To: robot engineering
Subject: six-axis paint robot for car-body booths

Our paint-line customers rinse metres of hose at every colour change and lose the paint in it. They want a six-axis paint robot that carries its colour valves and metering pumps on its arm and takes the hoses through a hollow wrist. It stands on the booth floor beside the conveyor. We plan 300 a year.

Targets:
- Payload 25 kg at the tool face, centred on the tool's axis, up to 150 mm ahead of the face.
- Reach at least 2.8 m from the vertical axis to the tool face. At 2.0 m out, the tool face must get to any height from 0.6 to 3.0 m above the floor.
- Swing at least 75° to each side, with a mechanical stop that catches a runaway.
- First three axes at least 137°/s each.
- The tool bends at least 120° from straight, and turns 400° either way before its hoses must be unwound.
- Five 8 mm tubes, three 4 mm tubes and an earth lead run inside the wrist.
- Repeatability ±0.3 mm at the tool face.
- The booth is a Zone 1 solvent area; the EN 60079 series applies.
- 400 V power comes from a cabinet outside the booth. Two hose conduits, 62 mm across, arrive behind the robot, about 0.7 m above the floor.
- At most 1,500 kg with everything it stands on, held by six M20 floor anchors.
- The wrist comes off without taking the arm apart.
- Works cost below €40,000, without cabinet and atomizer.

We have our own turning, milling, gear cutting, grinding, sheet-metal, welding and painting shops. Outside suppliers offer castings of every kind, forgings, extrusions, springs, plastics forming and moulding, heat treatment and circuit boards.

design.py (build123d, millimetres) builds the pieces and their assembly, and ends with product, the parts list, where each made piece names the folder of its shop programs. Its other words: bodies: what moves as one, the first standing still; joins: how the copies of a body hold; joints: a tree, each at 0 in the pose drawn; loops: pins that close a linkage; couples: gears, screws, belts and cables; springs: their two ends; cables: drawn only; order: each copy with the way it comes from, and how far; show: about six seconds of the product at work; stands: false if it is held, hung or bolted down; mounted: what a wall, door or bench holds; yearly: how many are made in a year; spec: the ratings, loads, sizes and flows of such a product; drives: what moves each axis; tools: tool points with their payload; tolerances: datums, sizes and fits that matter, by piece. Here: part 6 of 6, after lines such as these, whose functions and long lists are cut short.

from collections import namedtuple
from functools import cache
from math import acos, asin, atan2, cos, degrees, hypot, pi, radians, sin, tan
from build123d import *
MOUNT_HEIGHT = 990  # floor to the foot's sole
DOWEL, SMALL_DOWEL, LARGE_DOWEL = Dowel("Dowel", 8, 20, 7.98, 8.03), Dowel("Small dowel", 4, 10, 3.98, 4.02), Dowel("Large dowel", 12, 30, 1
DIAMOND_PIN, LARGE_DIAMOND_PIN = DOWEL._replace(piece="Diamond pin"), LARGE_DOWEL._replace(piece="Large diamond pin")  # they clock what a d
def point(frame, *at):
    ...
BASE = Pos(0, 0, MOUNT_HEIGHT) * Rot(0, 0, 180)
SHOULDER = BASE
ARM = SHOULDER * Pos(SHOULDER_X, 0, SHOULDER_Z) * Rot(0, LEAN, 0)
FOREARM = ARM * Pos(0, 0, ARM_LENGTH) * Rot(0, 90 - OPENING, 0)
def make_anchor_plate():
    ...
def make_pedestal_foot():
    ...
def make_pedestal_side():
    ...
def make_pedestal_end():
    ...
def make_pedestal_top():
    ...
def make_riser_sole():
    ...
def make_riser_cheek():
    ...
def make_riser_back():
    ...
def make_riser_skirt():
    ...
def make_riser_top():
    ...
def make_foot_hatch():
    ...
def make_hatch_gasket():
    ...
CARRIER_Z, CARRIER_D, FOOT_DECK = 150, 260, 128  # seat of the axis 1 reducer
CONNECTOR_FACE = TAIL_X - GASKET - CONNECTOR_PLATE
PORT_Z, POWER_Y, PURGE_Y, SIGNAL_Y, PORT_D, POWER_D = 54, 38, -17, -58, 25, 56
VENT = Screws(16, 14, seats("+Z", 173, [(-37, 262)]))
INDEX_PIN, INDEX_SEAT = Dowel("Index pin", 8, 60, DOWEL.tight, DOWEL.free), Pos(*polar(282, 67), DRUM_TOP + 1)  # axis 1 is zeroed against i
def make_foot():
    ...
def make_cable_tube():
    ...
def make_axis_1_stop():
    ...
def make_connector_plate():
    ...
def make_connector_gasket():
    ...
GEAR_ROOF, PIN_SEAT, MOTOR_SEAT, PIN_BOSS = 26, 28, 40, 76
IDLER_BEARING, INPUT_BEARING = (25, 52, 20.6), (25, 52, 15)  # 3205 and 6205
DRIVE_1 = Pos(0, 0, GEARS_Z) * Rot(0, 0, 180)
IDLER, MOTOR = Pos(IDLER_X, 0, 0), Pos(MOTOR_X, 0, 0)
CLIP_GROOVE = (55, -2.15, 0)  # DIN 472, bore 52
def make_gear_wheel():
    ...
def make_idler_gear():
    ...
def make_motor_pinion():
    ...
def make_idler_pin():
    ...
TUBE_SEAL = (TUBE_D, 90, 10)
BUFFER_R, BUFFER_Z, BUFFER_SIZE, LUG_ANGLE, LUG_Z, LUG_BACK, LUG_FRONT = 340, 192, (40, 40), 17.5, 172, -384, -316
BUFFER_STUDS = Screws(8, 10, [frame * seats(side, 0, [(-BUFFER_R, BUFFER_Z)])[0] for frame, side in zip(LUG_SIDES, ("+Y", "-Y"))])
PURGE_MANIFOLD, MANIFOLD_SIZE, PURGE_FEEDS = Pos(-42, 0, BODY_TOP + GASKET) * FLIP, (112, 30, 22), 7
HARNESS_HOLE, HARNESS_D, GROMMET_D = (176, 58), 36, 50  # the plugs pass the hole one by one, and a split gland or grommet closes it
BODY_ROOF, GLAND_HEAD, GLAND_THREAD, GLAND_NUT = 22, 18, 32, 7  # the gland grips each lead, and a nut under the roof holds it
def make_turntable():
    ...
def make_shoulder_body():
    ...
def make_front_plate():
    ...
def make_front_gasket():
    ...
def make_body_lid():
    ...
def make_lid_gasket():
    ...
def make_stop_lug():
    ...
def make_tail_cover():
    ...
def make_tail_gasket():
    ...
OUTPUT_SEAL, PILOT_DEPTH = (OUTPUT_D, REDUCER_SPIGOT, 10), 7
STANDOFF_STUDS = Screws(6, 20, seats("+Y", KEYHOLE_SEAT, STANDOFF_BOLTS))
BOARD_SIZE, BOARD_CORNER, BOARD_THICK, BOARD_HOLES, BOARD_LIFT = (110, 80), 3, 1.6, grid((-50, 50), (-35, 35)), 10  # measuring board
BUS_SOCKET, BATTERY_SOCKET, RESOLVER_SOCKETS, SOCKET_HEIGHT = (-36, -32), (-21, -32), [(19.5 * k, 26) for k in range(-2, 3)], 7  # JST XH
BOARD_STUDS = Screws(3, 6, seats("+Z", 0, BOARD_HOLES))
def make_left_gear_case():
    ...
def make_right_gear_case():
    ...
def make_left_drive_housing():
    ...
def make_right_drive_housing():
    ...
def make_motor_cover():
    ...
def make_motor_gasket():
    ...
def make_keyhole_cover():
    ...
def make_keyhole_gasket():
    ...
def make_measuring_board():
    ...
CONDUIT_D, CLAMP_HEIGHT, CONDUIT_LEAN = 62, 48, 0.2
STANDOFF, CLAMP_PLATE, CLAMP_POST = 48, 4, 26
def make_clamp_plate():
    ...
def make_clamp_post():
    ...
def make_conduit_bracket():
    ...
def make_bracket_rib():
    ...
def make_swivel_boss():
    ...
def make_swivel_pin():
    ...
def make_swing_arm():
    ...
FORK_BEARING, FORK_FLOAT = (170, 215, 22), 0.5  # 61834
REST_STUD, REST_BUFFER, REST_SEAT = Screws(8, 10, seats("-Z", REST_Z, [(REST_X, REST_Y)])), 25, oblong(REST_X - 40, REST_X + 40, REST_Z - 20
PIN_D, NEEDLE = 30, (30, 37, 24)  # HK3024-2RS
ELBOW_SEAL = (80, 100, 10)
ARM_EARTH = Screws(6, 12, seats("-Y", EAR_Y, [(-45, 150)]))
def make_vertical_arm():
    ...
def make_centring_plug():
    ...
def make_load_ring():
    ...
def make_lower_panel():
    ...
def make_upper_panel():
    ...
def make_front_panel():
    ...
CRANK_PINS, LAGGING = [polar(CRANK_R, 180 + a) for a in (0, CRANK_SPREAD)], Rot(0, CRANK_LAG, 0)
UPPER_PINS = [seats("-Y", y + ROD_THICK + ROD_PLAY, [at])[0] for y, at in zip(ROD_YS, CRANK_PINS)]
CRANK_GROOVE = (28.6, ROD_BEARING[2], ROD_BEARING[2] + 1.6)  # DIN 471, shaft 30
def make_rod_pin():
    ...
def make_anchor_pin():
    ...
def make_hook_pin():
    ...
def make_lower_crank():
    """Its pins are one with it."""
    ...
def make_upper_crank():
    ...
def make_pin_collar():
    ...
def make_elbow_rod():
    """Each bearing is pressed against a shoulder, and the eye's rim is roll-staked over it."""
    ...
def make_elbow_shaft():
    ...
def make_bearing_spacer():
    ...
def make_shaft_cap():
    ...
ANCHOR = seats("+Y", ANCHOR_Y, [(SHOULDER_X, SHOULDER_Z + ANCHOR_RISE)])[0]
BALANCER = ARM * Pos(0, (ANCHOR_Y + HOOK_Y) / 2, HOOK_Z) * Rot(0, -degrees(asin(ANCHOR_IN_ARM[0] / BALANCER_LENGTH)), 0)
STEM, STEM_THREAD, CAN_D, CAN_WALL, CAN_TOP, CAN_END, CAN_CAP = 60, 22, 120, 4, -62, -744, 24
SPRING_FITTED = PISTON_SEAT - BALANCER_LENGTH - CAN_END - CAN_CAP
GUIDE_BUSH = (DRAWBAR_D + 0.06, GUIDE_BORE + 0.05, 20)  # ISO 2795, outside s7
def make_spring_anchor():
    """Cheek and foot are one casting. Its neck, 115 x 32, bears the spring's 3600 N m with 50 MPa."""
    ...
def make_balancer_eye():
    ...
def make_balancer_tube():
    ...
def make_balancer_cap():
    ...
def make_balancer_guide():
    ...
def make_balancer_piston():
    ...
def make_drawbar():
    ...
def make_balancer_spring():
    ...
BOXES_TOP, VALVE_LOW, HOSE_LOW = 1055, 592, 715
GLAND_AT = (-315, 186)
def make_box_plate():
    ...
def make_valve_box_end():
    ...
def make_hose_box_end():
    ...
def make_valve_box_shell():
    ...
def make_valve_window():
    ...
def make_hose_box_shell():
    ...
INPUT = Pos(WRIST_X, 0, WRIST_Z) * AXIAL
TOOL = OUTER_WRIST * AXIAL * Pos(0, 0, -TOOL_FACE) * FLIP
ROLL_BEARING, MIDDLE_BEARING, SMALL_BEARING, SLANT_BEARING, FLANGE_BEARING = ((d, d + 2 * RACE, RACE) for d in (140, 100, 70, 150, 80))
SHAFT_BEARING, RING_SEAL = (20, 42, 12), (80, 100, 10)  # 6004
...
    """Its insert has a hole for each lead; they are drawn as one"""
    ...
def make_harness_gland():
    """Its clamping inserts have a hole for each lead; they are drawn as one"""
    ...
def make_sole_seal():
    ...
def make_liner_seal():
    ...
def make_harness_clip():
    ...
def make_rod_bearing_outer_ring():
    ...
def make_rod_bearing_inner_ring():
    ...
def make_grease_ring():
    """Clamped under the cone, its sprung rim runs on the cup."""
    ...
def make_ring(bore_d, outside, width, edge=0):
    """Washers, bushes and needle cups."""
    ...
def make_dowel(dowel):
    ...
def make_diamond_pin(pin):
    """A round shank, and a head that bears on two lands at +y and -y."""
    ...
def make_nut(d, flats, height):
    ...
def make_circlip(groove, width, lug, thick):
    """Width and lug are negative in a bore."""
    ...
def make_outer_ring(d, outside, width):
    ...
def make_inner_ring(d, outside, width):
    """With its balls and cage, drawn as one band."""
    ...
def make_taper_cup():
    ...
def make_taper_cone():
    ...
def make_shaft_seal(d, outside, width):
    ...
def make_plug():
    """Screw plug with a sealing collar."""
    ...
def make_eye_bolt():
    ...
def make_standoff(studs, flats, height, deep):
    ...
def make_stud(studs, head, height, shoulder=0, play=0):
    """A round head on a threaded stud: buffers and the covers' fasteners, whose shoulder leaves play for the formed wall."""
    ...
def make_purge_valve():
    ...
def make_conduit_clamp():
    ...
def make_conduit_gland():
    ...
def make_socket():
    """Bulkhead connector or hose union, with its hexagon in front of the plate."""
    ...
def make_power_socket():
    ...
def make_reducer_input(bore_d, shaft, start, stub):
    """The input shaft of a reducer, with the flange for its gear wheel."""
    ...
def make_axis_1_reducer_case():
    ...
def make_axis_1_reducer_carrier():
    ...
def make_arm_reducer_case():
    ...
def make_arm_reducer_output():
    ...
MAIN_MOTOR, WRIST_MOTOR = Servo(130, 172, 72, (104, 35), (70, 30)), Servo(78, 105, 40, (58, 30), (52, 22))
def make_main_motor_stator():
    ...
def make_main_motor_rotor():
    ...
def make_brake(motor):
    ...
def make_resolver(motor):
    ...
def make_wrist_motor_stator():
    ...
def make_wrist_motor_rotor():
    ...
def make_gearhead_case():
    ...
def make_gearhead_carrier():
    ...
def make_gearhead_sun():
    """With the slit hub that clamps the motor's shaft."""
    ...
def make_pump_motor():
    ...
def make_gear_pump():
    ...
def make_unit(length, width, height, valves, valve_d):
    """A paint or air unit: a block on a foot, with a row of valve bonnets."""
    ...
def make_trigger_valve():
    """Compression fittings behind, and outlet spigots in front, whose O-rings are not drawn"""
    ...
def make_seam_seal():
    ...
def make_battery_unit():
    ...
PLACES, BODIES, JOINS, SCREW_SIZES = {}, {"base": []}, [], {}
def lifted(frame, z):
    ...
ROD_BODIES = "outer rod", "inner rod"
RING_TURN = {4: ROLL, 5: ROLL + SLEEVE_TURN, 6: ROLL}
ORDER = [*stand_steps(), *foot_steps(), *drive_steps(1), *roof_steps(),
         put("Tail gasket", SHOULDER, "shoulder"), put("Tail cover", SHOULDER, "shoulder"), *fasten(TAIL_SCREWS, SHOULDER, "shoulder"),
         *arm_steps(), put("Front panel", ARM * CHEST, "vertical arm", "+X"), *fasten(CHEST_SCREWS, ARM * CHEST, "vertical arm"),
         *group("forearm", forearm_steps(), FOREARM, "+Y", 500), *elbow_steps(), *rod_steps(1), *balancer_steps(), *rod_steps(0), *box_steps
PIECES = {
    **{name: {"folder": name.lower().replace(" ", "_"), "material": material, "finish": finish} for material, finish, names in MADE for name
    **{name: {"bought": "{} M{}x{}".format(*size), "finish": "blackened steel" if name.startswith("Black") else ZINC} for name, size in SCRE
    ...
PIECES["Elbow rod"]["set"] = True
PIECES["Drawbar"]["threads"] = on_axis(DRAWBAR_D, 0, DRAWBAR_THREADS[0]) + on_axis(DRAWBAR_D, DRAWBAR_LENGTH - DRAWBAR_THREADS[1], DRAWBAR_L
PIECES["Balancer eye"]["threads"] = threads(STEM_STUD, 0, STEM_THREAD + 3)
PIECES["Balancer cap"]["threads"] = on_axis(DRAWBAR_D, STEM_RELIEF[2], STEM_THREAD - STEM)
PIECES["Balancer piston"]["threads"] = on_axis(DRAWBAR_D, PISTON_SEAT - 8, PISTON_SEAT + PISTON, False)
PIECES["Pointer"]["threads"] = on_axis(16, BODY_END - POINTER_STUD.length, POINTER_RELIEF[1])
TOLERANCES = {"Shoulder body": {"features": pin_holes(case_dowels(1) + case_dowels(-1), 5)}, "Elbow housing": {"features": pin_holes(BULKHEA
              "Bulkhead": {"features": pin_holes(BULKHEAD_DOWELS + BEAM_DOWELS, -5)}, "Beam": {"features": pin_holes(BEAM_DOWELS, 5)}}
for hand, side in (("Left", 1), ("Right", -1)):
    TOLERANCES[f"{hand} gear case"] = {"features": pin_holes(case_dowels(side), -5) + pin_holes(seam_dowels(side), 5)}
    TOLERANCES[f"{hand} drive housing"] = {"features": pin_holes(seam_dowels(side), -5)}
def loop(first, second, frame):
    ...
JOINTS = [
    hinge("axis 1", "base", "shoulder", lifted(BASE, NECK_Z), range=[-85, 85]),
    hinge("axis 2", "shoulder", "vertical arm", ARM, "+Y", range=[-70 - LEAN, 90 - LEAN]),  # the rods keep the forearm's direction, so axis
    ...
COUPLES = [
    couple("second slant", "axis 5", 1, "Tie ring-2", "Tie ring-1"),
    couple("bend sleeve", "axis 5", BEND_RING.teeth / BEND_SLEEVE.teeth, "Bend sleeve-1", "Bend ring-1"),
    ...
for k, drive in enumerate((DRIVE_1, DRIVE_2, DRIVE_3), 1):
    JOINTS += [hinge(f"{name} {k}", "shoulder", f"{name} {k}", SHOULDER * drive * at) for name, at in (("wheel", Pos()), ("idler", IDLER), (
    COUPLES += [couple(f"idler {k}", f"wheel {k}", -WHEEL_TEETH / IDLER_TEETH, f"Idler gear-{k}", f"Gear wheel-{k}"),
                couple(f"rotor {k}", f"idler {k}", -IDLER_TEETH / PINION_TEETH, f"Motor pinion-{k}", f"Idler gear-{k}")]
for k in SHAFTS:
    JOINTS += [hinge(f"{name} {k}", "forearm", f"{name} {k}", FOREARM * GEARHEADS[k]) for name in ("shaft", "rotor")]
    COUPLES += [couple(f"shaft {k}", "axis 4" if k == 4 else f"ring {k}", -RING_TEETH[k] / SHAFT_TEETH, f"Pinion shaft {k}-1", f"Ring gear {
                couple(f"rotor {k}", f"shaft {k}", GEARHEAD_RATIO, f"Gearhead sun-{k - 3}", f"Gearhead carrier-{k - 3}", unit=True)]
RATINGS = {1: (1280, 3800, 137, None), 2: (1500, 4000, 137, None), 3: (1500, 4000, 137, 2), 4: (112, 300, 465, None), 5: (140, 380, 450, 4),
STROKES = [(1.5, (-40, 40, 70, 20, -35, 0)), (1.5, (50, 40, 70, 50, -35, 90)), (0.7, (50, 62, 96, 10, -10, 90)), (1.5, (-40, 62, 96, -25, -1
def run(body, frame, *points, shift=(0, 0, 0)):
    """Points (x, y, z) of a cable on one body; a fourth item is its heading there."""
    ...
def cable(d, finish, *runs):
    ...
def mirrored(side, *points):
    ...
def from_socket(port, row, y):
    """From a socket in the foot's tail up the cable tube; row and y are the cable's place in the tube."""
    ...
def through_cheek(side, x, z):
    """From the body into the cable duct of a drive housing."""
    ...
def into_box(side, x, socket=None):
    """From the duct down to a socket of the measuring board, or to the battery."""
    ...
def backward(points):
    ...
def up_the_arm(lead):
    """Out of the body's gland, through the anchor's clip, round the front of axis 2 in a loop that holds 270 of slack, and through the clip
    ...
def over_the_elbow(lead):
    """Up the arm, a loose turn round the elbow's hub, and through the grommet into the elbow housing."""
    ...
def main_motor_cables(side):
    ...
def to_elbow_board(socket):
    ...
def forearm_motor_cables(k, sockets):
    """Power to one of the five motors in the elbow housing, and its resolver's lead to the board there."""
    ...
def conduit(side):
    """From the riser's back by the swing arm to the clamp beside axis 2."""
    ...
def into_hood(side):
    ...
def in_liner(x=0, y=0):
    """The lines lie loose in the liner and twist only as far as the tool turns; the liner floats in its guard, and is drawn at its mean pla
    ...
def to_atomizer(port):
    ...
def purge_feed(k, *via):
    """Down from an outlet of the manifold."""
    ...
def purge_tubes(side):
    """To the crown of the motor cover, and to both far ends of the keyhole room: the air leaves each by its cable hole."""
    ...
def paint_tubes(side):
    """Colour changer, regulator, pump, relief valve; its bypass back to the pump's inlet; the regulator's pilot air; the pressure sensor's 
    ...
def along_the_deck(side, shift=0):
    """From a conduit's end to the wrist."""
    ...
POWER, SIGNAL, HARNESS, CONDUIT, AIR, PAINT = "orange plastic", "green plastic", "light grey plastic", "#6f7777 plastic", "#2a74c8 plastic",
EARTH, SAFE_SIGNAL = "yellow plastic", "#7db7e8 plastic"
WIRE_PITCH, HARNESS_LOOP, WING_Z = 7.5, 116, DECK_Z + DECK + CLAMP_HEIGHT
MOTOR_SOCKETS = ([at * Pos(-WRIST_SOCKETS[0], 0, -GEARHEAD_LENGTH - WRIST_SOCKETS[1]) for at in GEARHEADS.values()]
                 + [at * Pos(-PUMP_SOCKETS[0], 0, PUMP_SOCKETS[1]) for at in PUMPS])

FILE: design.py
# Supply, from the controller's cabinet, which also holds the fuses, the drives and the stop chain that cuts them:
#   power socket:  3 x 400 V drive outputs, 9 A (25 A for a second, 2.5 mm2, on nine size 12 contacts) for axes 1-3 and 2.4 A (7 A peak, 1 mm2) for
#                  axes 4-6; 3 x 230 V, 1.6 A for each pump; 24 V, 4 A for the six brakes, one pair in each motor's cable; protective earth on the size 8
#                  contact to the foot's screws, and from there by each motor's cable to its link and by a lead to the vertical arm: 37 of 47 poles
#   signal socket: 24 V, 0.5 A and a serial link for each measuring board; the contacts of both purge switches, which are part of the stop chain
#   hose conduits: intrinsically safe circuits from the cabinet's barriers to the valve island, both air regulators, the flow sensor
#                  and both paint pressure sensors, which stop their pump at 10 bar
#   measuring board in the left drive housing: resolvers 1-3; the one under the elbow cap: resolvers 4-6 and both pump resolvers
#   battery in the right drive housing: 7.2 V, limited to 95 mA inside the unit (Ex ia), to each board's standby rail, which keeps the turn counts
CABLES = [
    cable(10, POWER, from_socket(POWER_Y, -16, 0), run("shoulder", SHOULDER * DRIVE_1 * lifted(MOTOR, MOTOR_SEAT), (-87, 12, 140, "+X"))),
    cable(6, SIGNAL, run("shoulder", SHOULDER * DRIVE_1 * lifted(MOTOR, MOTOR_SEAT), (-87, -12, 140, "-X")), through_cheek(1, 0, 12), into_box(1, 0, RESOLVER_SOCKETS[0])),
    *main_motor_cables(1), *main_motor_cables(-1),
    cable(7, SIGNAL, from_socket(SIGNAL_Y, 14, 8), through_cheek(1, 10, 2), into_box(1, 4, BUS_SOCKET)),
    cable(4, SAFE_SIGNAL, backward(through_cheek(-1, 2, -12) + into_box(-1, 0)), through_cheek(1, 0, -14), into_box(1, -4, BATTERY_SOCKET)),
    cable(4, SAFE_SIGNAL, backward(through_cheek(-1, 10, 6) + into_box(-1, 6)), over_the_elbow(0), to_elbow_board(BATTERY_SOCKET)),
    cable(5, EARTH, run("base", BASE, (CONNECTOR_FACE + 16, POWER_Y, PORT_Z - 10, "+X"), (-240, 20, 80), (-162, 0, FOOT_DECK - 3, "+X"))),
    cable(5, EARTH, run("base", BASE, (-142, 0, FOOT_DECK - 3, "+X"), (-50, -6, 85), (14, -8, FOOT_DECK, "+Z"), (14, -8, 310, "+Z")), up_the_arm(2)[:6],
          run("vertical arm", ARM * Pos(ARM_EARTH.seats[0].position), (50, -10, -8), (5, -4, 0, "-X"))),
    cable(4, EARTH, run("forearm", FOREARM, (DECK_BOLTS[-1][0] + 5, DECK_BOLTS[-1][1] + 3, DECK_Z + DECK + 3), (1150, -30, 215)), to_atomizer(PILOT_PORTS[3])),
    cable(5, SIGNAL, run("base", BASE, (CONNECTOR_FACE + 16, SIGNAL_Y, PORT_Z + 8, "+X"), (-200, 90, 90), (*tuple(VENT.seats[0].position - Vector(0, 0, VENT.length)), "+Z"))),
    *(wire for k, sockets in enumerate(MOTOR_SOCKETS) for wire in forearm_motor_cables(k, sockets)),
    cable(7, HARNESS, from_socket(SIGNAL_Y, 4, WIRE_PITCH), over_the_elbow(1), to_elbow_board(BUS_SOCKET)),
    cable(5, SIGNAL, from_socket(SIGNAL_Y, 4, -15), over_the_elbow(3), run("forearm", FOREARM, (90, 20, 270), (BEAM_BACK - VENT.length, 0, ELBOW_VENT.seats[0].position.Z, "+X"))),
    cable(9, SAFE_SIGNAL, run("vertical arm", ARM, (GLAND_AT[0] + 8, GLAND_AT[1] - 16, HOSE_LOW - 6, "+Z"), (-227, 138, 875, "+X"), (-190, 142, 800, "-Z"), (-150, 145, 745, "+X"))),
    *(cable(4, SAFE_SIGNAL, run("vertical arm", ARM, (-140, y, 865, "+Z"), (-158, y, z - 22), (-128, y, z, "+X"))) for y, z in ((140, 910), (155, 975))),
    cable(5, SAFE_SIGNAL, run("forearm", FOREARM, (1050, -28, 218, "-Y"), (1000, -76, 222), (640, -99, 212), (383, -229, WING_Z - 20, "-X"))),
    cable(28, "stainless steel", run("base", BASE, (CONNECTOR_FACE - 38, PURGE_Y, PORT_Z, "-X"), (-600, -150, -90), (-625, -330, -450), (-610, -400, -900), (-560, -620, 14 - MOUNT_HEIGHT, "-Y"))),
    cable(CONDUIT_D, CONDUIT, conduit(1), run("shoulder", SHOULDER, (190, 455, 865)), run("vertical arm", ARM, (-139, 330, 495), (-275, 215, 580), (*GLAND_AT, HOSE_LOW - 6, "+Z"))),
    cable(CONDUIT_D, CONDUIT, run("vertical arm", ARM, (*GLAND_AT, BOXES_TOP + 6, "+Z")), run("forearm", FOREARM, (-110, 190, -225), (-114, 205, 30), (52, 218, 201)), into_hood(1)),
    cable(CONDUIT_D, CONDUIT, conduit(-1), run("vertical arm", ARM, (-40, -400, 330), (-200, -290, 720), (-130, -235, 1060)), run("forearm", FOREARM, (90, -218, 150)), into_hood(-1)),
    # paint: conduit, colour changer, then for each pump its regulator, the pump and its relief valve; by the flow sensor or straight
    # through the wrist to the trigger valves; back by the dump line
    *(cable(TUBE_D_PAINT, PAINT, run("forearm", FOREARM, *mirrored(side, (383, 208 + 7 * k, WING_Z + 16 - 10 * k, "+X"),
                                                                   (560 + 10 * k, 150, 280 - 10 * k), (690 + 24 * k, 30, 245, (0, -side, 0))))) for side in (1, -1) for k in range(4)),
    *paint_tubes(1), *paint_tubes(-1),
    cable(TUBE_D_PAINT, PAINT, run("forearm", FOREARM, (978, 20, 230, "+X"), (1022, 14, 230, "+X"))),
    cable(TUBE_D_PAINT, PAINT, run("forearm", FOREARM, (1078, 0, 226, "+X")), to_atomizer(TUBE_PORTS[1])),
    cable(TUBE_D_PAINT, PAINT, run("forearm", FOREARM, (978, -34, 236, "+X"), (1080, -35, 240)), to_atomizer(TUBE_PORTS[2])),
    cable(TUBE_D_PAINT, PAINT, along_the_deck(-1, 9), to_atomizer((0, 0))),
    *(cable(TUBE_D_PAINT, AIR, along_the_deck(side), to_atomizer(TUBE_PORTS[k])) for side, k in ((1, 0), (-1, 3))),
    *(cable(4, AIR, along_the_deck(1, 7 + 4 * k), to_atomizer(PILOT_PORTS[k])) for k in range(3)),
    *(cable(TUBE_D_PAINT, AIR, run("vertical arm", ARM, (-128, y, z, "-X"), (-227, y, 885, "-X"), (GLAND_AT[0] + 12, GLAND_AT[1] + y - 140, BOXES_TOP, "+Z")))
      for y, z in ((128, 900), (142, 965))),
    # the wrist's liner, and the bundle of paint hoses in the hose box
    cable(LINER_D, "black plastic", in_liner()),
    cable(30, PAINT, run("vertical arm", ARM, *((GLAND_AT[0] - 10, GLAND_AT[1], z, "+Z") for z in (HOSE_LOW - 6, BOXES_TOP + 6)))),
    # air: conduit, valve island, both regulators; pilot air from the island to each colour valve
    cable(TUBE_D_PAINT, AIR, run("vertical arm", ARM, (GLAND_AT[0] + 14, GLAND_AT[1], HOSE_LOW - 6, "+Z"), (-227, 128, 862, "+X"), (-150, 135, 835, "+X"))),
    *(cable(TUBE_D_PAINT, AIR, run("vertical arm", ARM, *((-100, 135, z, "+Z") for z in ends))) for ends in ((865, 885), (935, 950))),
    cable(12, AIR, run("vertical arm", ARM, (-150, 152, 852, "-X"), (-227, 149, 864, "-X"), (GLAND_AT[0] + 10, GLAND_AT[1] + 15, BOXES_TOP, "+Z"))),
    *(cable(4, AIR, run("forearm", FOREARM, (383, 222 + 4 * (k % 4), WING_Z + 10 + 4 * (k // 4), "+X"), (540 + 10 * k, 110, 325), (x - 15, 25, 325), (x, 0, DECK_Z + DECK + 86, "-Z")))
      for k in range(8) for x in [COLOUR_CHANGER.position.X + 27.5 * (k - 3.5)]),
    # purge air: 490 l/min at 2 bar to the manifold, and 70 by each tube to the far end of a room. The elbow housing has its own outlet valve; the
    # other rooms empty through body and foot. No room passes 50 mbar, each has five changes in two minutes, and a leak opens one of the two switches.
    cable(12, AIR, from_socket(PURGE_Y, 20, 0), run("shoulder", SHOULDER, (-60, 30, 385), (-150, 20, 445)), run("shoulder", SHOULDER * PURGE_MANIFOLD, (-MANIFOLD_SIZE[0] / 2, 0, 16, (1, 0, -0.8)))),
    cable(8, AIR, purge_feed(6, (80, 30, 405, "+X")), over_the_elbow(4), run("forearm", FOREARM, (-20, 30, 205), (-50, -50, 195, "-Y"))),
    *purge_tubes(1), *purge_tubes(-1),
]


def copies(name, piece):
    return [place * piece for place in PLACES[name]]


if __name__ == "__main__":
    assembly = Compound(children=[
        PLACES["Pedestal foot"][0] * make_pedestal_foot(),  # Pedestal foot-1
        *copies("Pedestal side", make_pedestal_side()),  # Pedestal side
        *copies("Pedestal end", make_pedestal_end()),  # Pedestal end
        PLACES["Pedestal top"][0] * make_pedestal_top(),  # Pedestal top-1
        PLACES["Riser sole"][0] * make_riser_sole(),  # Riser sole-1
        PLACES["Riser back"][0] * make_riser_back(),  # Riser back-1
        *copies("Riser cheek", make_riser_cheek()),  # Riser cheek
        PLACES["Riser top"][0] * make_riser_top(),  # Riser top-1
        PLACES["Riser skirt"][0] * make_riser_skirt(),  # Riser skirt-1
        PLACES["Hatch gasket"][0] * make_hatch_gasket(),  # Hatch gasket-1
        PLACES["Foot hatch"][0] * make_foot_hatch(),  # Foot hatch-1
        PLACES["Anchor plate"][0] * make_anchor_plate(),  # Anchor plate-1
        PLACES["Connector plate"][0] * make_connector_plate(),  # Connector plate-1
        PLACES["Foot"][0] * make_foot(),  # Foot-1
        PLACES["Cable tube"][0] * make_cable_tube(),  # Cable tube-1
        PLACES["Connector gasket"][0] * make_connector_gasket(),  # Connector gasket-1
        *copies("Axis 1 stop", make_axis_1_stop()),  # Axis 1 stop
        PLACES["Turntable"][0] * make_turntable(),  # Turntable-1

        *copies("Gear wheel", make_gear_wheel()),  # Gear wheel
        PLACES["Shoulder body"][0] * make_shoulder_body(),  # Shoulder body-1
        *copies("Idler pin", make_idler_pin()),  # Idler pin
        *copies("Idler gear", make_idler_gear()),  # Idler gear
        PLACES["Stop lug"][0] * make_stop_lug(),  # Stop lug-1
        PLACES["Conduit bracket"][0] * make_conduit_bracket(),  # Conduit bracket-1
        *copies("Bracket rib", make_bracket_rib()),  # Bracket rib
        PLACES["Swivel boss"][0] * make_swivel_boss(),  # Swivel boss-1
        *copies("Motor pinion", make_motor_pinion()),  # Motor pinion
        PLACES["Left gear case"][0] * make_left_gear_case(),  # Left gear case-1
        PLACES["Left drive housing"][0] * make_left_drive_housing(),  # Left drive housing-1
        PLACES["Right gear case"][0] * make_right_gear_case(),  # Right gear case-1
        PLACES["Right drive housing"][0] * make_right_drive_housing(),  # Right drive housing-1
        PLACES["Lid gasket"][0] * make_lid_gasket(),  # Lid gasket-1
        PLACES["Body lid"][0] * make_body_lid(),  # Body lid-1
        PLACES["Tail gasket"][0] * make_tail_gasket(),  # Tail gasket-1
        PLACES["Tail cover"][0] * make_tail_cover(),  # Tail cover-1
        PLACES["Vertical arm"][0] * make_vertical_arm(),  # Vertical arm-1
        PLACES["Load ring"][0] * make_load_ring(),  # Load ring-1
        PLACES["Spring anchor"][0] * make_spring_anchor(),  # Spring anchor-1
        *copies("Balancer eye", make_balancer_eye()),  # Balancer eye
        PLACES["Anchor pin"][0] * make_anchor_pin(),  # Anchor pin-1
        PLACES["Balancer guide"][0] * make_balancer_guide(),  # Balancer guide-1
        PLACES["Drawbar"][0] * make_drawbar(),  # Drawbar-1
        PLACES["Balancer spring"][0] * make_balancer_spring(),  # Balancer spring-1
        PLACES["Balancer piston"][0] * make_balancer_piston(),  # Balancer piston-1
        PLACES["Balancer tube"][0] * make_balancer_tube(),  # Balancer tube-1
        PLACES["Balancer cap"][0] * make_balancer_cap(),  # Balancer cap-1
        PLACES["Lower crank"][0] * make_lower_crank(),  # Lower crank-1
        *copies("Pin collar", make_pin_collar()),  # Pin collar
        PLACES["Hook pin"][0] * make_hook_pin(),  # Hook pin-1
        PLACES["Front panel"][0] * make_front_panel(),  # Front panel-1
        PLACES["Nose housing"][0] * make_nose_housing(),  # Nose housing-1
        PLACES["Bulkhead"][0] * make_bulkhead(),  # Bulkhead-1
        PLACES["Pinion shaft 4"][0] * make_pinion_shaft_4(),  # Pinion shaft 4-1
        *copies("Drive shaft", make_drive_shaft()),  # Drive shaft
        PLACES["Pinion shaft 5"][0] * make_pinion_shaft_5(),  # Pinion shaft 5-1
        PLACES["Pinion shaft 6"][0] * make_pinion_shaft_6(),  # Pinion shaft 6-1
        *copies("Wedge half", make_wedge_half()),  # Wedge half
        *copies("Mitre ring", make_mitre_ring()),  # Mitre ring
        *copies("Turn ring", make_turn_ring()),  # Turn ring
        *copies("Tie ring", make_tie_ring()),  # Tie ring
        PLACES["Bend ring"][0] * make_bend_ring(),  # Bend ring-1
        PLACES["Inner housing"][0] * make_inner_housing(),  # Inner housing-1
        PLACES["Clamp ring"][0] * make_clamp_ring(),  # Clamp ring-1
        PLACES["Outer housing"][0] * make_outer_housing(),  # Outer housing-1
        PLACES["Flange bevel"][0] * make_flange_bevel(),  # Flange bevel-1
        PLACES["Bearing retainer"][0] * make_bearing_retainer(),  # Bearing retainer-1
        PLACES["Flange seal"][0] * make_flange_seal(),  # Flange seal-1
        PLACES["Tool flange"][0] * make_tool_flange(),  # Tool flange-1
        PLACES["Root seal"][0] * make_root_seal(),  # Root seal-1
        PLACES["Wrist mount"][0] * make_wrist_mount(),  # Wrist mount-1
        PLACES["Bend sleeve"][0] * make_bend_sleeve(),  # Bend sleeve-1
        PLACES["Ring gear 4"][0] * make_ring_gear_4(),  # Ring gear 4-1
        PLACES["Turn sleeve"][0] * make_turn_sleeve(),  # Turn sleeve-1
        PLACES["Ring gear 5"][0] * make_ring_gear_5(),  # Ring gear 5-1
        PLACES["Ring gear 6"][0] * make_ring_gear_6(),  # Ring gear 6-1
        PLACES["Sleeve spacer"][0] * make_sleeve_spacer(),  # Sleeve spacer-1
        PLACES["Liner guard"][0] * make_liner_guard(),  # Liner guard-1
        PLACES["Liner sleeve"][0] * make_liner_sleeve(),  # Liner sleeve-1
        PLACES["Liner collar"][0] * make_liner_collar(),  # Liner collar-1
        *copies("Small shim", make_small_shim()),  # Small shim
        *copies("Middle shim", make_middle_shim()),  # Middle shim
        *copies("Flange shim", make_flange_shim()),  # Flange shim
        *copies("Slant shim", make_slant_shim()),  # Slant shim
        PLACES["Beam"][0] * make_beam(),  # Beam-1
        PLACES["Deck"][0] * make_deck(),  # Deck-1
        PLACES["Elbow housing"][0] * make_elbow_housing(),  # Elbow housing-1
        PLACES["Elbow shaft"][0] * make_elbow_shaft(),  # Elbow shaft-1
        *copies("Measuring board", make_measuring_board()),  # Measuring board
        PLACES["Upper crank"][0] * make_upper_crank(),  # Upper crank-1
        PLACES["Shaft cap"][0] * make_shaft_cap(),  # Shaft cap-1
        *copies("Elbow rod", make_elbow_rod()),  # Elbow rod
        *copies("Rod pin", make_rod_pin()),  # Rod pin
        PLACES["Box plate"][0] * make_box_plate(),  # Box plate-1
        *copies("Valve box end", make_valve_box_end()),  # Valve box end
        *copies("Hose box end", make_hose_box_end()),  # Hose box end
        PLACES["Valve box shell"][0] * make_valve_box_shell(),  # Valve box shell-1
        PLACES["Hose box shell"][0] * make_hose_box_shell(),  # Hose box shell-1
        *copies("Motor gasket", make_motor_gasket()),  # Motor gasket
        *copies("Motor cover", make_motor_cover()),  # Motor cover
        *copies("Keyhole gasket", make_keyhole_gasket()),  # Keyhole gasket
        *copies("Keyhole cover", make_keyhole_cover()),  # Keyhole cover
        *copies("Clamp plate", make_clamp_plate()),  # Clamp plate
        *copies("Clamp post", make_clamp_post()),  # Clamp post
        *copies("Front gasket", make_front_gasket()),  # Front gasket
        *copies("Front plate", make_front_plate()),  # Front plate
        PLACES["Lower panel"][0] * make_lower_panel(),  # Lower panel-1
        PLACES["Upper panel"][0] * make_upper_panel(),  # Upper panel-1
        PLACES["Elbow gasket"][0] * make_elbow_gasket(),  # Elbow gasket-1
        PLACES["Elbow cap"][0] * make_elbow_cap(),  # Elbow cap-1
        PLACES["Hose hood"][0] * make_hose_hood(),  # Hose hood-1
        PLACES["Arm cover"][0] * make_arm_cover(),  # Arm cover-1
        PLACES["Swivel pin"][0] * make_swivel_pin(),  # Swivel pin-1
        PLACES["Swing arm"][0] * make_swing_arm(),  # Swing arm-1
        PLACES["Tool adapter"][0] * make_tool_adapter(),  # Tool adapter-1
        PLACES["Atomizer body"][0] * make_atomizer_body(),  # Atomizer body-1
        PLACES["Pointer"][0] * make_pointer(),  # Pointer-1
        *copies("Dowel", make_dowel(DOWEL)),  # Dowel
        PLACES["Power socket"][0] * make_power_socket(),  # Power socket-1
        PLACES["Purge union"][0] * make_socket(),  # Purge union-1
        *copies("Socket nut", make_nut(PORT_D, 30, 5)),  # Socket nut
        PLACES["Signal socket"][0] * make_socket(),  # Signal socket-1
        *copies("Purge valve", make_purge_valve()),  # Purge valve
        PLACES["Axis 1 reducer case"][0] * make_axis_1_reducer_case(),  # Axis 1 reducer case-1
        PLACES["Axis 1 reducer carrier"][0] * make_axis_1_reducer_carrier(),  # Axis 1 reducer carrier-1
        PLACES["Axis 1 reducer input"][0] * make_reducer_input(74, 96, -70, False),  # Axis 1 reducer input-1
        PLACES["Tube seal"][0] * make_shaft_seal(*TUBE_SEAL),  # Tube seal-1
        *copies("Idler bearing outer ring", make_outer_ring(*IDLER_BEARING)),  # Idler bearing outer ring
        *copies("Idler bearing inner ring", make_inner_ring(*IDLER_BEARING)),  # Idler bearing inner ring
        *copies("Bore circlip", make_circlip(CLIP_GROOVE[0], -4.2, -6.7, 2)),  # Bore circlip
        *copies("Washer", make_ring(10.5, 32, 3)),  # Washer
        *copies("Stop buffer", make_stud(BUFFER_STUDS, *BUFFER_SIZE)),  # Stop buffer
        *copies("Main motor stator", make_main_motor_stator()),  # Main motor stator
        *copies("Main motor rotor", make_main_motor_rotor()),  # Main motor rotor
        *copies("Main motor brake", make_brake(MAIN_MOTOR)),  # Main motor brake
        *copies("Main motor resolver", make_resolver(MAIN_MOTOR)),  # Main motor resolver
        *copies("Arm reducer case", make_arm_reducer_case()),  # Arm reducer case
        *copies("Arm reducer output", make_arm_reducer_output()),  # Arm reducer output
        *copies("Arm reducer input", make_reducer_input(0, 50, -60, True)),  # Arm reducer input
        *copies("Output seal", make_shaft_seal(*OUTPUT_SEAL)),  # Output seal
        *copies("Input bearing outer ring", make_outer_ring(*INPUT_BEARING)),  # Input bearing outer ring
        *copies("Input bearing inner ring", make_inner_ring(*INPUT_BEARING)),  # Input bearing inner ring
        *copies("Screw plug", make_plug()),  # Screw plug
        *copies("Eye bolt", make_eye_bolt()),  # Eye bolt
        *copies("Elbow bearing outer ring", make_taper_cup()),  # Elbow bearing outer ring
        *copies("Elbow bearing inner ring", make_taper_cone()),  # Elbow bearing inner ring
        PLACES["Elbow seal"][0] * make_shaft_seal(*ELBOW_SEAL),  # Elbow seal-1
        *copies("Needle bearing", make_ring(*NEEDLE, 0.5)),  # Needle bearing
        PLACES["Guide bush"][0] * make_ring(*GUIDE_BUSH, 0.4),  # Guide bush-1
        *copies("Lock nut", make_nut(16, 24, 14.8)),  # Lock nut
        PLACES["Ring seal"][0] * make_shaft_seal(*RING_SEAL),  # Ring seal-1
        *copies("Shaft bearing outer ring", make_outer_ring(*SHAFT_BEARING)),  # Shaft bearing outer ring
        *copies("Shaft bearing inner ring", make_inner_ring(*SHAFT_BEARING)),  # Shaft bearing inner ring
        *copies("Shaft circlip", make_circlip(SHAFT_GROOVE[0], 2.4, 4, 1.2)),  # Shaft circlip
        *copies("Shaft coupling", make_ring(SHAFT_D, *COUPLING, 0.5)),  # Shaft coupling
        *copies("Gearhead case", make_gearhead_case()),  # Gearhead case
        *copies("Gearhead carrier", make_gearhead_carrier()),  # Gearhead carrier
        *copies("Gearhead sun", make_gearhead_sun()),  # Gearhead sun
        *copies("Wrist motor stator", make_wrist_motor_stator()),  # Wrist motor stator
        *copies("Wrist motor rotor", make_wrist_motor_rotor()),  # Wrist motor rotor
        *copies("Wrist motor brake", make_brake(WRIST_MOTOR)),  # Wrist motor brake
        *copies("Wrist motor resolver", make_resolver(WRIST_MOTOR)),  # Wrist motor resolver
        *copies("Middle bearing outer ring", make_outer_ring(*MIDDLE_BEARING)),  # Middle bearing outer ring
        *copies("Middle bearing inner ring", make_inner_ring(*MIDDLE_BEARING)),  # Middle bearing inner ring
        *copies("Slant bearing outer ring", make_outer_ring(*SLANT_BEARING)),  # Slant bearing outer ring
        *copies("Slant bearing inner ring", make_inner_ring(*SLANT_BEARING)),  # Slant bearing inner ring
        *copies("Small bearing outer ring", make_outer_ring(*SMALL_BEARING)),  # Small bearing outer ring
        *copies("Small bearing inner ring", make_inner_ring(*SMALL_BEARING)),  # Small bearing inner ring
        PLACES["Roll bearing outer ring"][0] * make_outer_ring(*ROLL_BEARING),  # Roll bearing outer ring-1
        PLACES["Roll bearing inner ring"][0] * make_inner_ring(*ROLL_BEARING),  # Roll bearing inner ring-1
        *copies("Conduit clamp", make_conduit_clamp()),  # Conduit clamp
        PLACES["Colour changer"][0] * make_unit(220, 56, 60, 8, 22),  # Colour changer-1
        *copies("Paint regulator", make_unit(60, 60, 45, 1, 52)),  # Paint regulator
        *copies("Relief valve", make_unit(40, 56, 40, 1, 30)),  # Relief valve
        PLACES["Flow sensor"][0] * make_unit(56, 56, 45, 1, 30),  # Flow sensor-1
        *copies("Pump motor", make_pump_motor()),  # Pump motor
        *copies("Gear pump", make_gear_pump()),  # Gear pump
        *copies("Board standoff", make_standoff(BOARD_STUDS, 5.5, BOARD_LIFT, 7)),  # Board standoff
        PLACES["Grommet"][0] * make_grommet(),  # Grommet-1
        PLACES["Harness gland"][0] * make_harness_gland(),  # Harness gland-1
        PLACES["Sole seal"][0] * make_sole_seal(),  # Sole seal-1
        PLACES["Gland nut"][0] * make_nut(GROMMET_D, 60, GLAND_NUT),  # Gland nut-1
        PLACES["Purge manifold"][0] * make_unit(*MANIFOLD_SIZE, PURGE_FEEDS, 13),  # Purge manifold-1
        *copies("Liner seal", make_liner_seal()),  # Liner seal
        *copies("Liner cuff", make_ring(LINER_BORE, LINER_D, LINER_CUFF, 0.5)),  # Liner cuff
        PLACES["Valve island"][0] * make_unit(150, 60, 55, 12, 11),  # Valve island-1
        *copies("Air regulator", make_unit(50, 56, 70, 1, 40)),  # Air regulator
        *copies("Conduit gland", make_conduit_gland()),  # Conduit gland
        PLACES["Battery unit"][0] * make_battery_unit(),  # Battery unit-1
        *copies("Clamp standoff", make_standoff(STANDOFF_STUDS, 10, STANDOFF, 14)),  # Clamp standoff
        *copies("Hood stud", make_stud(HOOD_STUDS, 14, 4, HOOD_SHOULDER, play=0.4)),  # Hood stud
        *copies("Cover latch", make_stud(LATCH_STUDS, 24, 6, LATCH_SHOULDER)),  # Cover latch
        *copies("Small washer", make_ring(6.4, 12, 1.6)),  # Small washer
        PLACES["Bearing spacer"][0] * make_bearing_spacer(),  # Bearing spacer-1
        PLACES["Fork bearing outer ring"][0] * make_outer_ring(*FORK_BEARING),  # Fork bearing outer ring-1
        PLACES["Fork bearing inner ring"][0] * make_inner_ring(*FORK_BEARING),  # Fork bearing inner ring-1
        PLACES["Rest buffer"][0] * make_stud(REST_STUD, 30, REST_BUFFER),  # Rest buffer-1
        *copies("Harness clip", make_harness_clip()),  # Harness clip
        PLACES["Centring plug"][0] * make_centring_plug(),  # Centring plug-1
        *copies("Small dowel", make_dowel(SMALL_DOWEL)),  # Small dowel
        *copies("Seam seal", make_seam_seal()),  # Seam seal
        PLACES["Flange bearing outer ring"][0] * make_outer_ring(*FLANGE_BEARING),  # Flange bearing outer ring-1
        PLACES["Flange bearing inner ring"][0] * make_inner_ring(*FLANGE_BEARING),  # Flange bearing inner ring-1
        *copies("Large dowel", make_dowel(LARGE_DOWEL)),  # Large dowel
        *copies("Diamond pin", make_diamond_pin(DIAMOND_PIN)),  # Diamond pin
        PLACES["Large diamond pin"][0] * make_diamond_pin(LARGE_DIAMOND_PIN),  # Large diamond pin-1
        PLACES["Index pin"][0] * make_dowel(INDEX_PIN),  # Index pin-1
        PLACES["Grease ring"][0] * make_grease_ring(),  # Grease ring-1
        *copies("Rod bearing outer ring", make_rod_bearing_outer_ring()),  # Rod bearing outer ring
        *copies("Rod bearing inner ring", make_rod_bearing_inner_ring()),  # Rod bearing inner ring
        *copies("Pin circlip", make_circlip(CRANK_GROOVE[0], 3.2, 5, 1.5)),  # Pin circlip
        PLACES["Trigger valve"][0] * make_trigger_valve(),  # Trigger valve-1
        PLACES["Valve window"][0] * make_valve_window(),  # Valve window-1
        PLACES["Cover knob"][0] * make_stud(COVER_KNOB, 24, 6, SKIN),  # Cover knob-1
        PLACES["Knob nut"][0] * make_nut(6, 10, 5.2),  # Knob nut-1
        *copies("Black screw M4x12", make_screw("ISO10642", 4, 12)),  # Black screw M4x12
        *copies("Screw M3x6", make_screw("ISO4762", 3, 6)),  # Screw M3x6
        *copies("Screw M4x8", make_screw("ISO4762", 4, 8)),  # Screw M4x8
        *copies("Screw M4x10", make_screw("ISO4762", 4, 10)),  # Screw M4x10
        *copies("Screw M4x12", make_screw("ISO4762", 4, 12)),  # Screw M4x12
        *copies("Screw M4x16", make_screw("ISO4762", 4, 16)),  # Screw M4x16
        *copies("Black screw M4x16", make_screw("ISO4762", 4, 16)),  # Black screw M4x16
        *copies("Screw M4x30", make_screw("ISO4762", 4, 30)),  # Screw M4x30
        *copies("Screw M5x16", make_screw("ISO4762", 5, 16)),  # Screw M5x16
        *copies("Black screw M5x12", make_screw("ISO4762", 5, 12)),  # Black screw M5x12
        *copies("Screw M5x12", make_screw("ISO4762", 5, 12)),  # Screw M5x12
        *copies("Screw M5x20", make_screw("ISO4762", 5, 20)),  # Screw M5x20
        *copies("Screw M5x25", make_screw("ISO4762", 5, 25)),  # Screw M5x25
        *copies("Screw M5x60", make_screw("ISO4762", 5, 60)),  # Screw M5x60
        *copies("Screw M6x12", make_screw("ISO4762", 6, 12)),  # Screw M6x12
        *copies("Screw M6x16", make_screw("ISO4762", 6, 16)),  # Screw M6x16
        *copies("Screw M6x20", make_screw("ISO4762", 6, 20)),  # Screw M6x20
        *copies("Screw M6x60", make_screw("ISO4762", 6, 60)),  # Screw M6x60
        PLACES["Screw M8x12"][0] * make_screw("ISO4762", 8, 12),  # Screw M8x12-1
        *copies("Screw M8x16", make_screw("ISO4762", 8, 16)),  # Screw M8x16
        *copies("Screw M8x20", make_screw("ISO4762", 8, 20)),  # Screw M8x20
        *copies("Screw M8x25", make_screw("ISO4762", 8, 25)),  # Screw M8x25
        *copies("Screw M8x40", make_screw("ISO4762", 8, 40)),  # Screw M8x40
        *copies("Screw M8x75", make_screw("ISO4762", 8, 75)),  # Screw M8x75
        *copies("Screw M10x20", make_screw("ISO4762", 10, 20)),  # Screw M10x20
        *copies("Screw M10x25", make_screw("ISO4762", 10, 25)),  # Screw M10x25
        *copies("Screw M10x30", make_screw("ISO4762", 10, 30)),  # Screw M10x30
        *copies("Screw M10x40", make_screw("ISO4762", 10, 40)),  # Screw M10x40
        *copies("Screw M10x60", make_screw("ISO4762", 10, 60)),  # Screw M10x60
        PLACES["Screw M12x40"][0] * make_screw("ISO4762", 12, 40),  # Screw M12x40-1
        *copies("Screw M12x50", make_screw("ISO4762", 12, 50)),  # Screw M12x50
        *copies("Screw M12x55", make_screw("ISO4762", 12, 55)),  # Screw M12x55
        PLACES["Screw M12x70"][0] * make_screw("ISO4762", 12, 70),  # Screw M12x70-1
        *copies("Screw M12x80", make_screw("ISO4762", 12, 80)),  # Screw M12x80
        *copies("Black screw M16x40", make_screw("ISO4762", 16, 40)),  # Black screw M16x40
        *copies("Screw M16x45", make_screw("ISO4762", 16, 45)),  # Screw M16x45
        *copies("Screw M16x55", make_screw("ISO4762", 16, 55)),  # Screw M16x55
        *copies("Black screw M20x40", make_screw("ISO4762", 20, 40)),  # Black screw M20x40
        *copies("Black screw M20x45", make_screw("ISO4762", 20, 45)),  # Black screw M20x45
        *copies("Screw M20x70", make_screw("ISO4762", 20, 70)),  # Screw M20x70
        *copies("Button screw M5x10", make_screw("ISO7380", 5, 10)),  # Button screw M5x10
        *copies("Button screw M6x12", make_screw("ISO7380", 6, 12)),  # Button screw M6x12
        *copies("Button screw M6x16", make_screw("ISO7380", 6, 16)),  # Button screw M6x16
        PLACES["Black button screw M8x8"][0] * make_screw("ISO7380", 8, 8),  # Black button screw M8x8-1
        *copies("Button screw M8x8", make_screw("ISO7380", 8, 8)),  # Button screw M8x8
        *copies("Button screw M8x16", make_screw("ISO7380", 8, 16)),  # Button screw M8x16
        *copies("Black button screw M8x25", make_screw("ISO7380", 8, 25)),  # Black button screw M8x25
    ])

product = {
    "name": "Six-axis paint robot with process arm and hollow wrist",
    "yearly": 300,
    "pieces": PIECES,
    "bodies": BODIES,
    "joins": JOINS,
    "joints": JOINTS,
    "loops": [*(loop(body, "forearm", FOREARM * LAGGING * seat) for body, seat in zip(ROD_BODIES, UPPER_PINS)), loop("drawbar", "shoulder", SHOULDER * ANCHOR),
              # rings 5 and 6 are screwed to their sleeves and have no bearing of their own; a hinge and a loop let them follow two axes at once
              *(loop(f"ring {k}", sleeve, FOREARM * INPUT * Rot(0, 0, RING_TURN[k]) * RING_COUPLINGS[k].screws.seats[0]) for k, sleeve in ((5, "bend sleeve"), (6, "turn sleeve")))],
    "couples": COUPLES,
    "springs": [{"copy": "Balancer spring-1", "from": ["balancer", point(BALANCER, 0, 0, CAN_END + CAN_CAP)], "to": ["drawbar", point(BALANCER, 0, 0, CAN_END + CAN_CAP + SPRING_FITTED)]}],
    "drives": [{"joint": f"axis {k}", "by": [f"{'Main' if k < 4 else 'Wrist'} motor {part}-{(k - 1) % 3 + 1}" for part in ("stator", "rotor")],
                "rated": rated, "peak": peak, "speed": speed, "brake": True, **({"with": f"axis {other}"} if other else {})} for k, (rated, peak, speed, other) in RATINGS.items()],
    "tools": [{"on": "Tool flange-1", "at": point(TOOL), "payload_kg": 25}],
    "cables": CABLES,
    "tolerances": TOLERANCES,
    "order": ORDER,
    "show": [{"move": {f"axis {k}": angle for k, angle in zip(RATINGS, pose)}, "seconds": seconds} for seconds, pose in STROKES],
    "stands": False,
    "mounted": ["Anchor plate-1"],
    "spec": {"grams": 1060000 + 285000 + 5000},
}
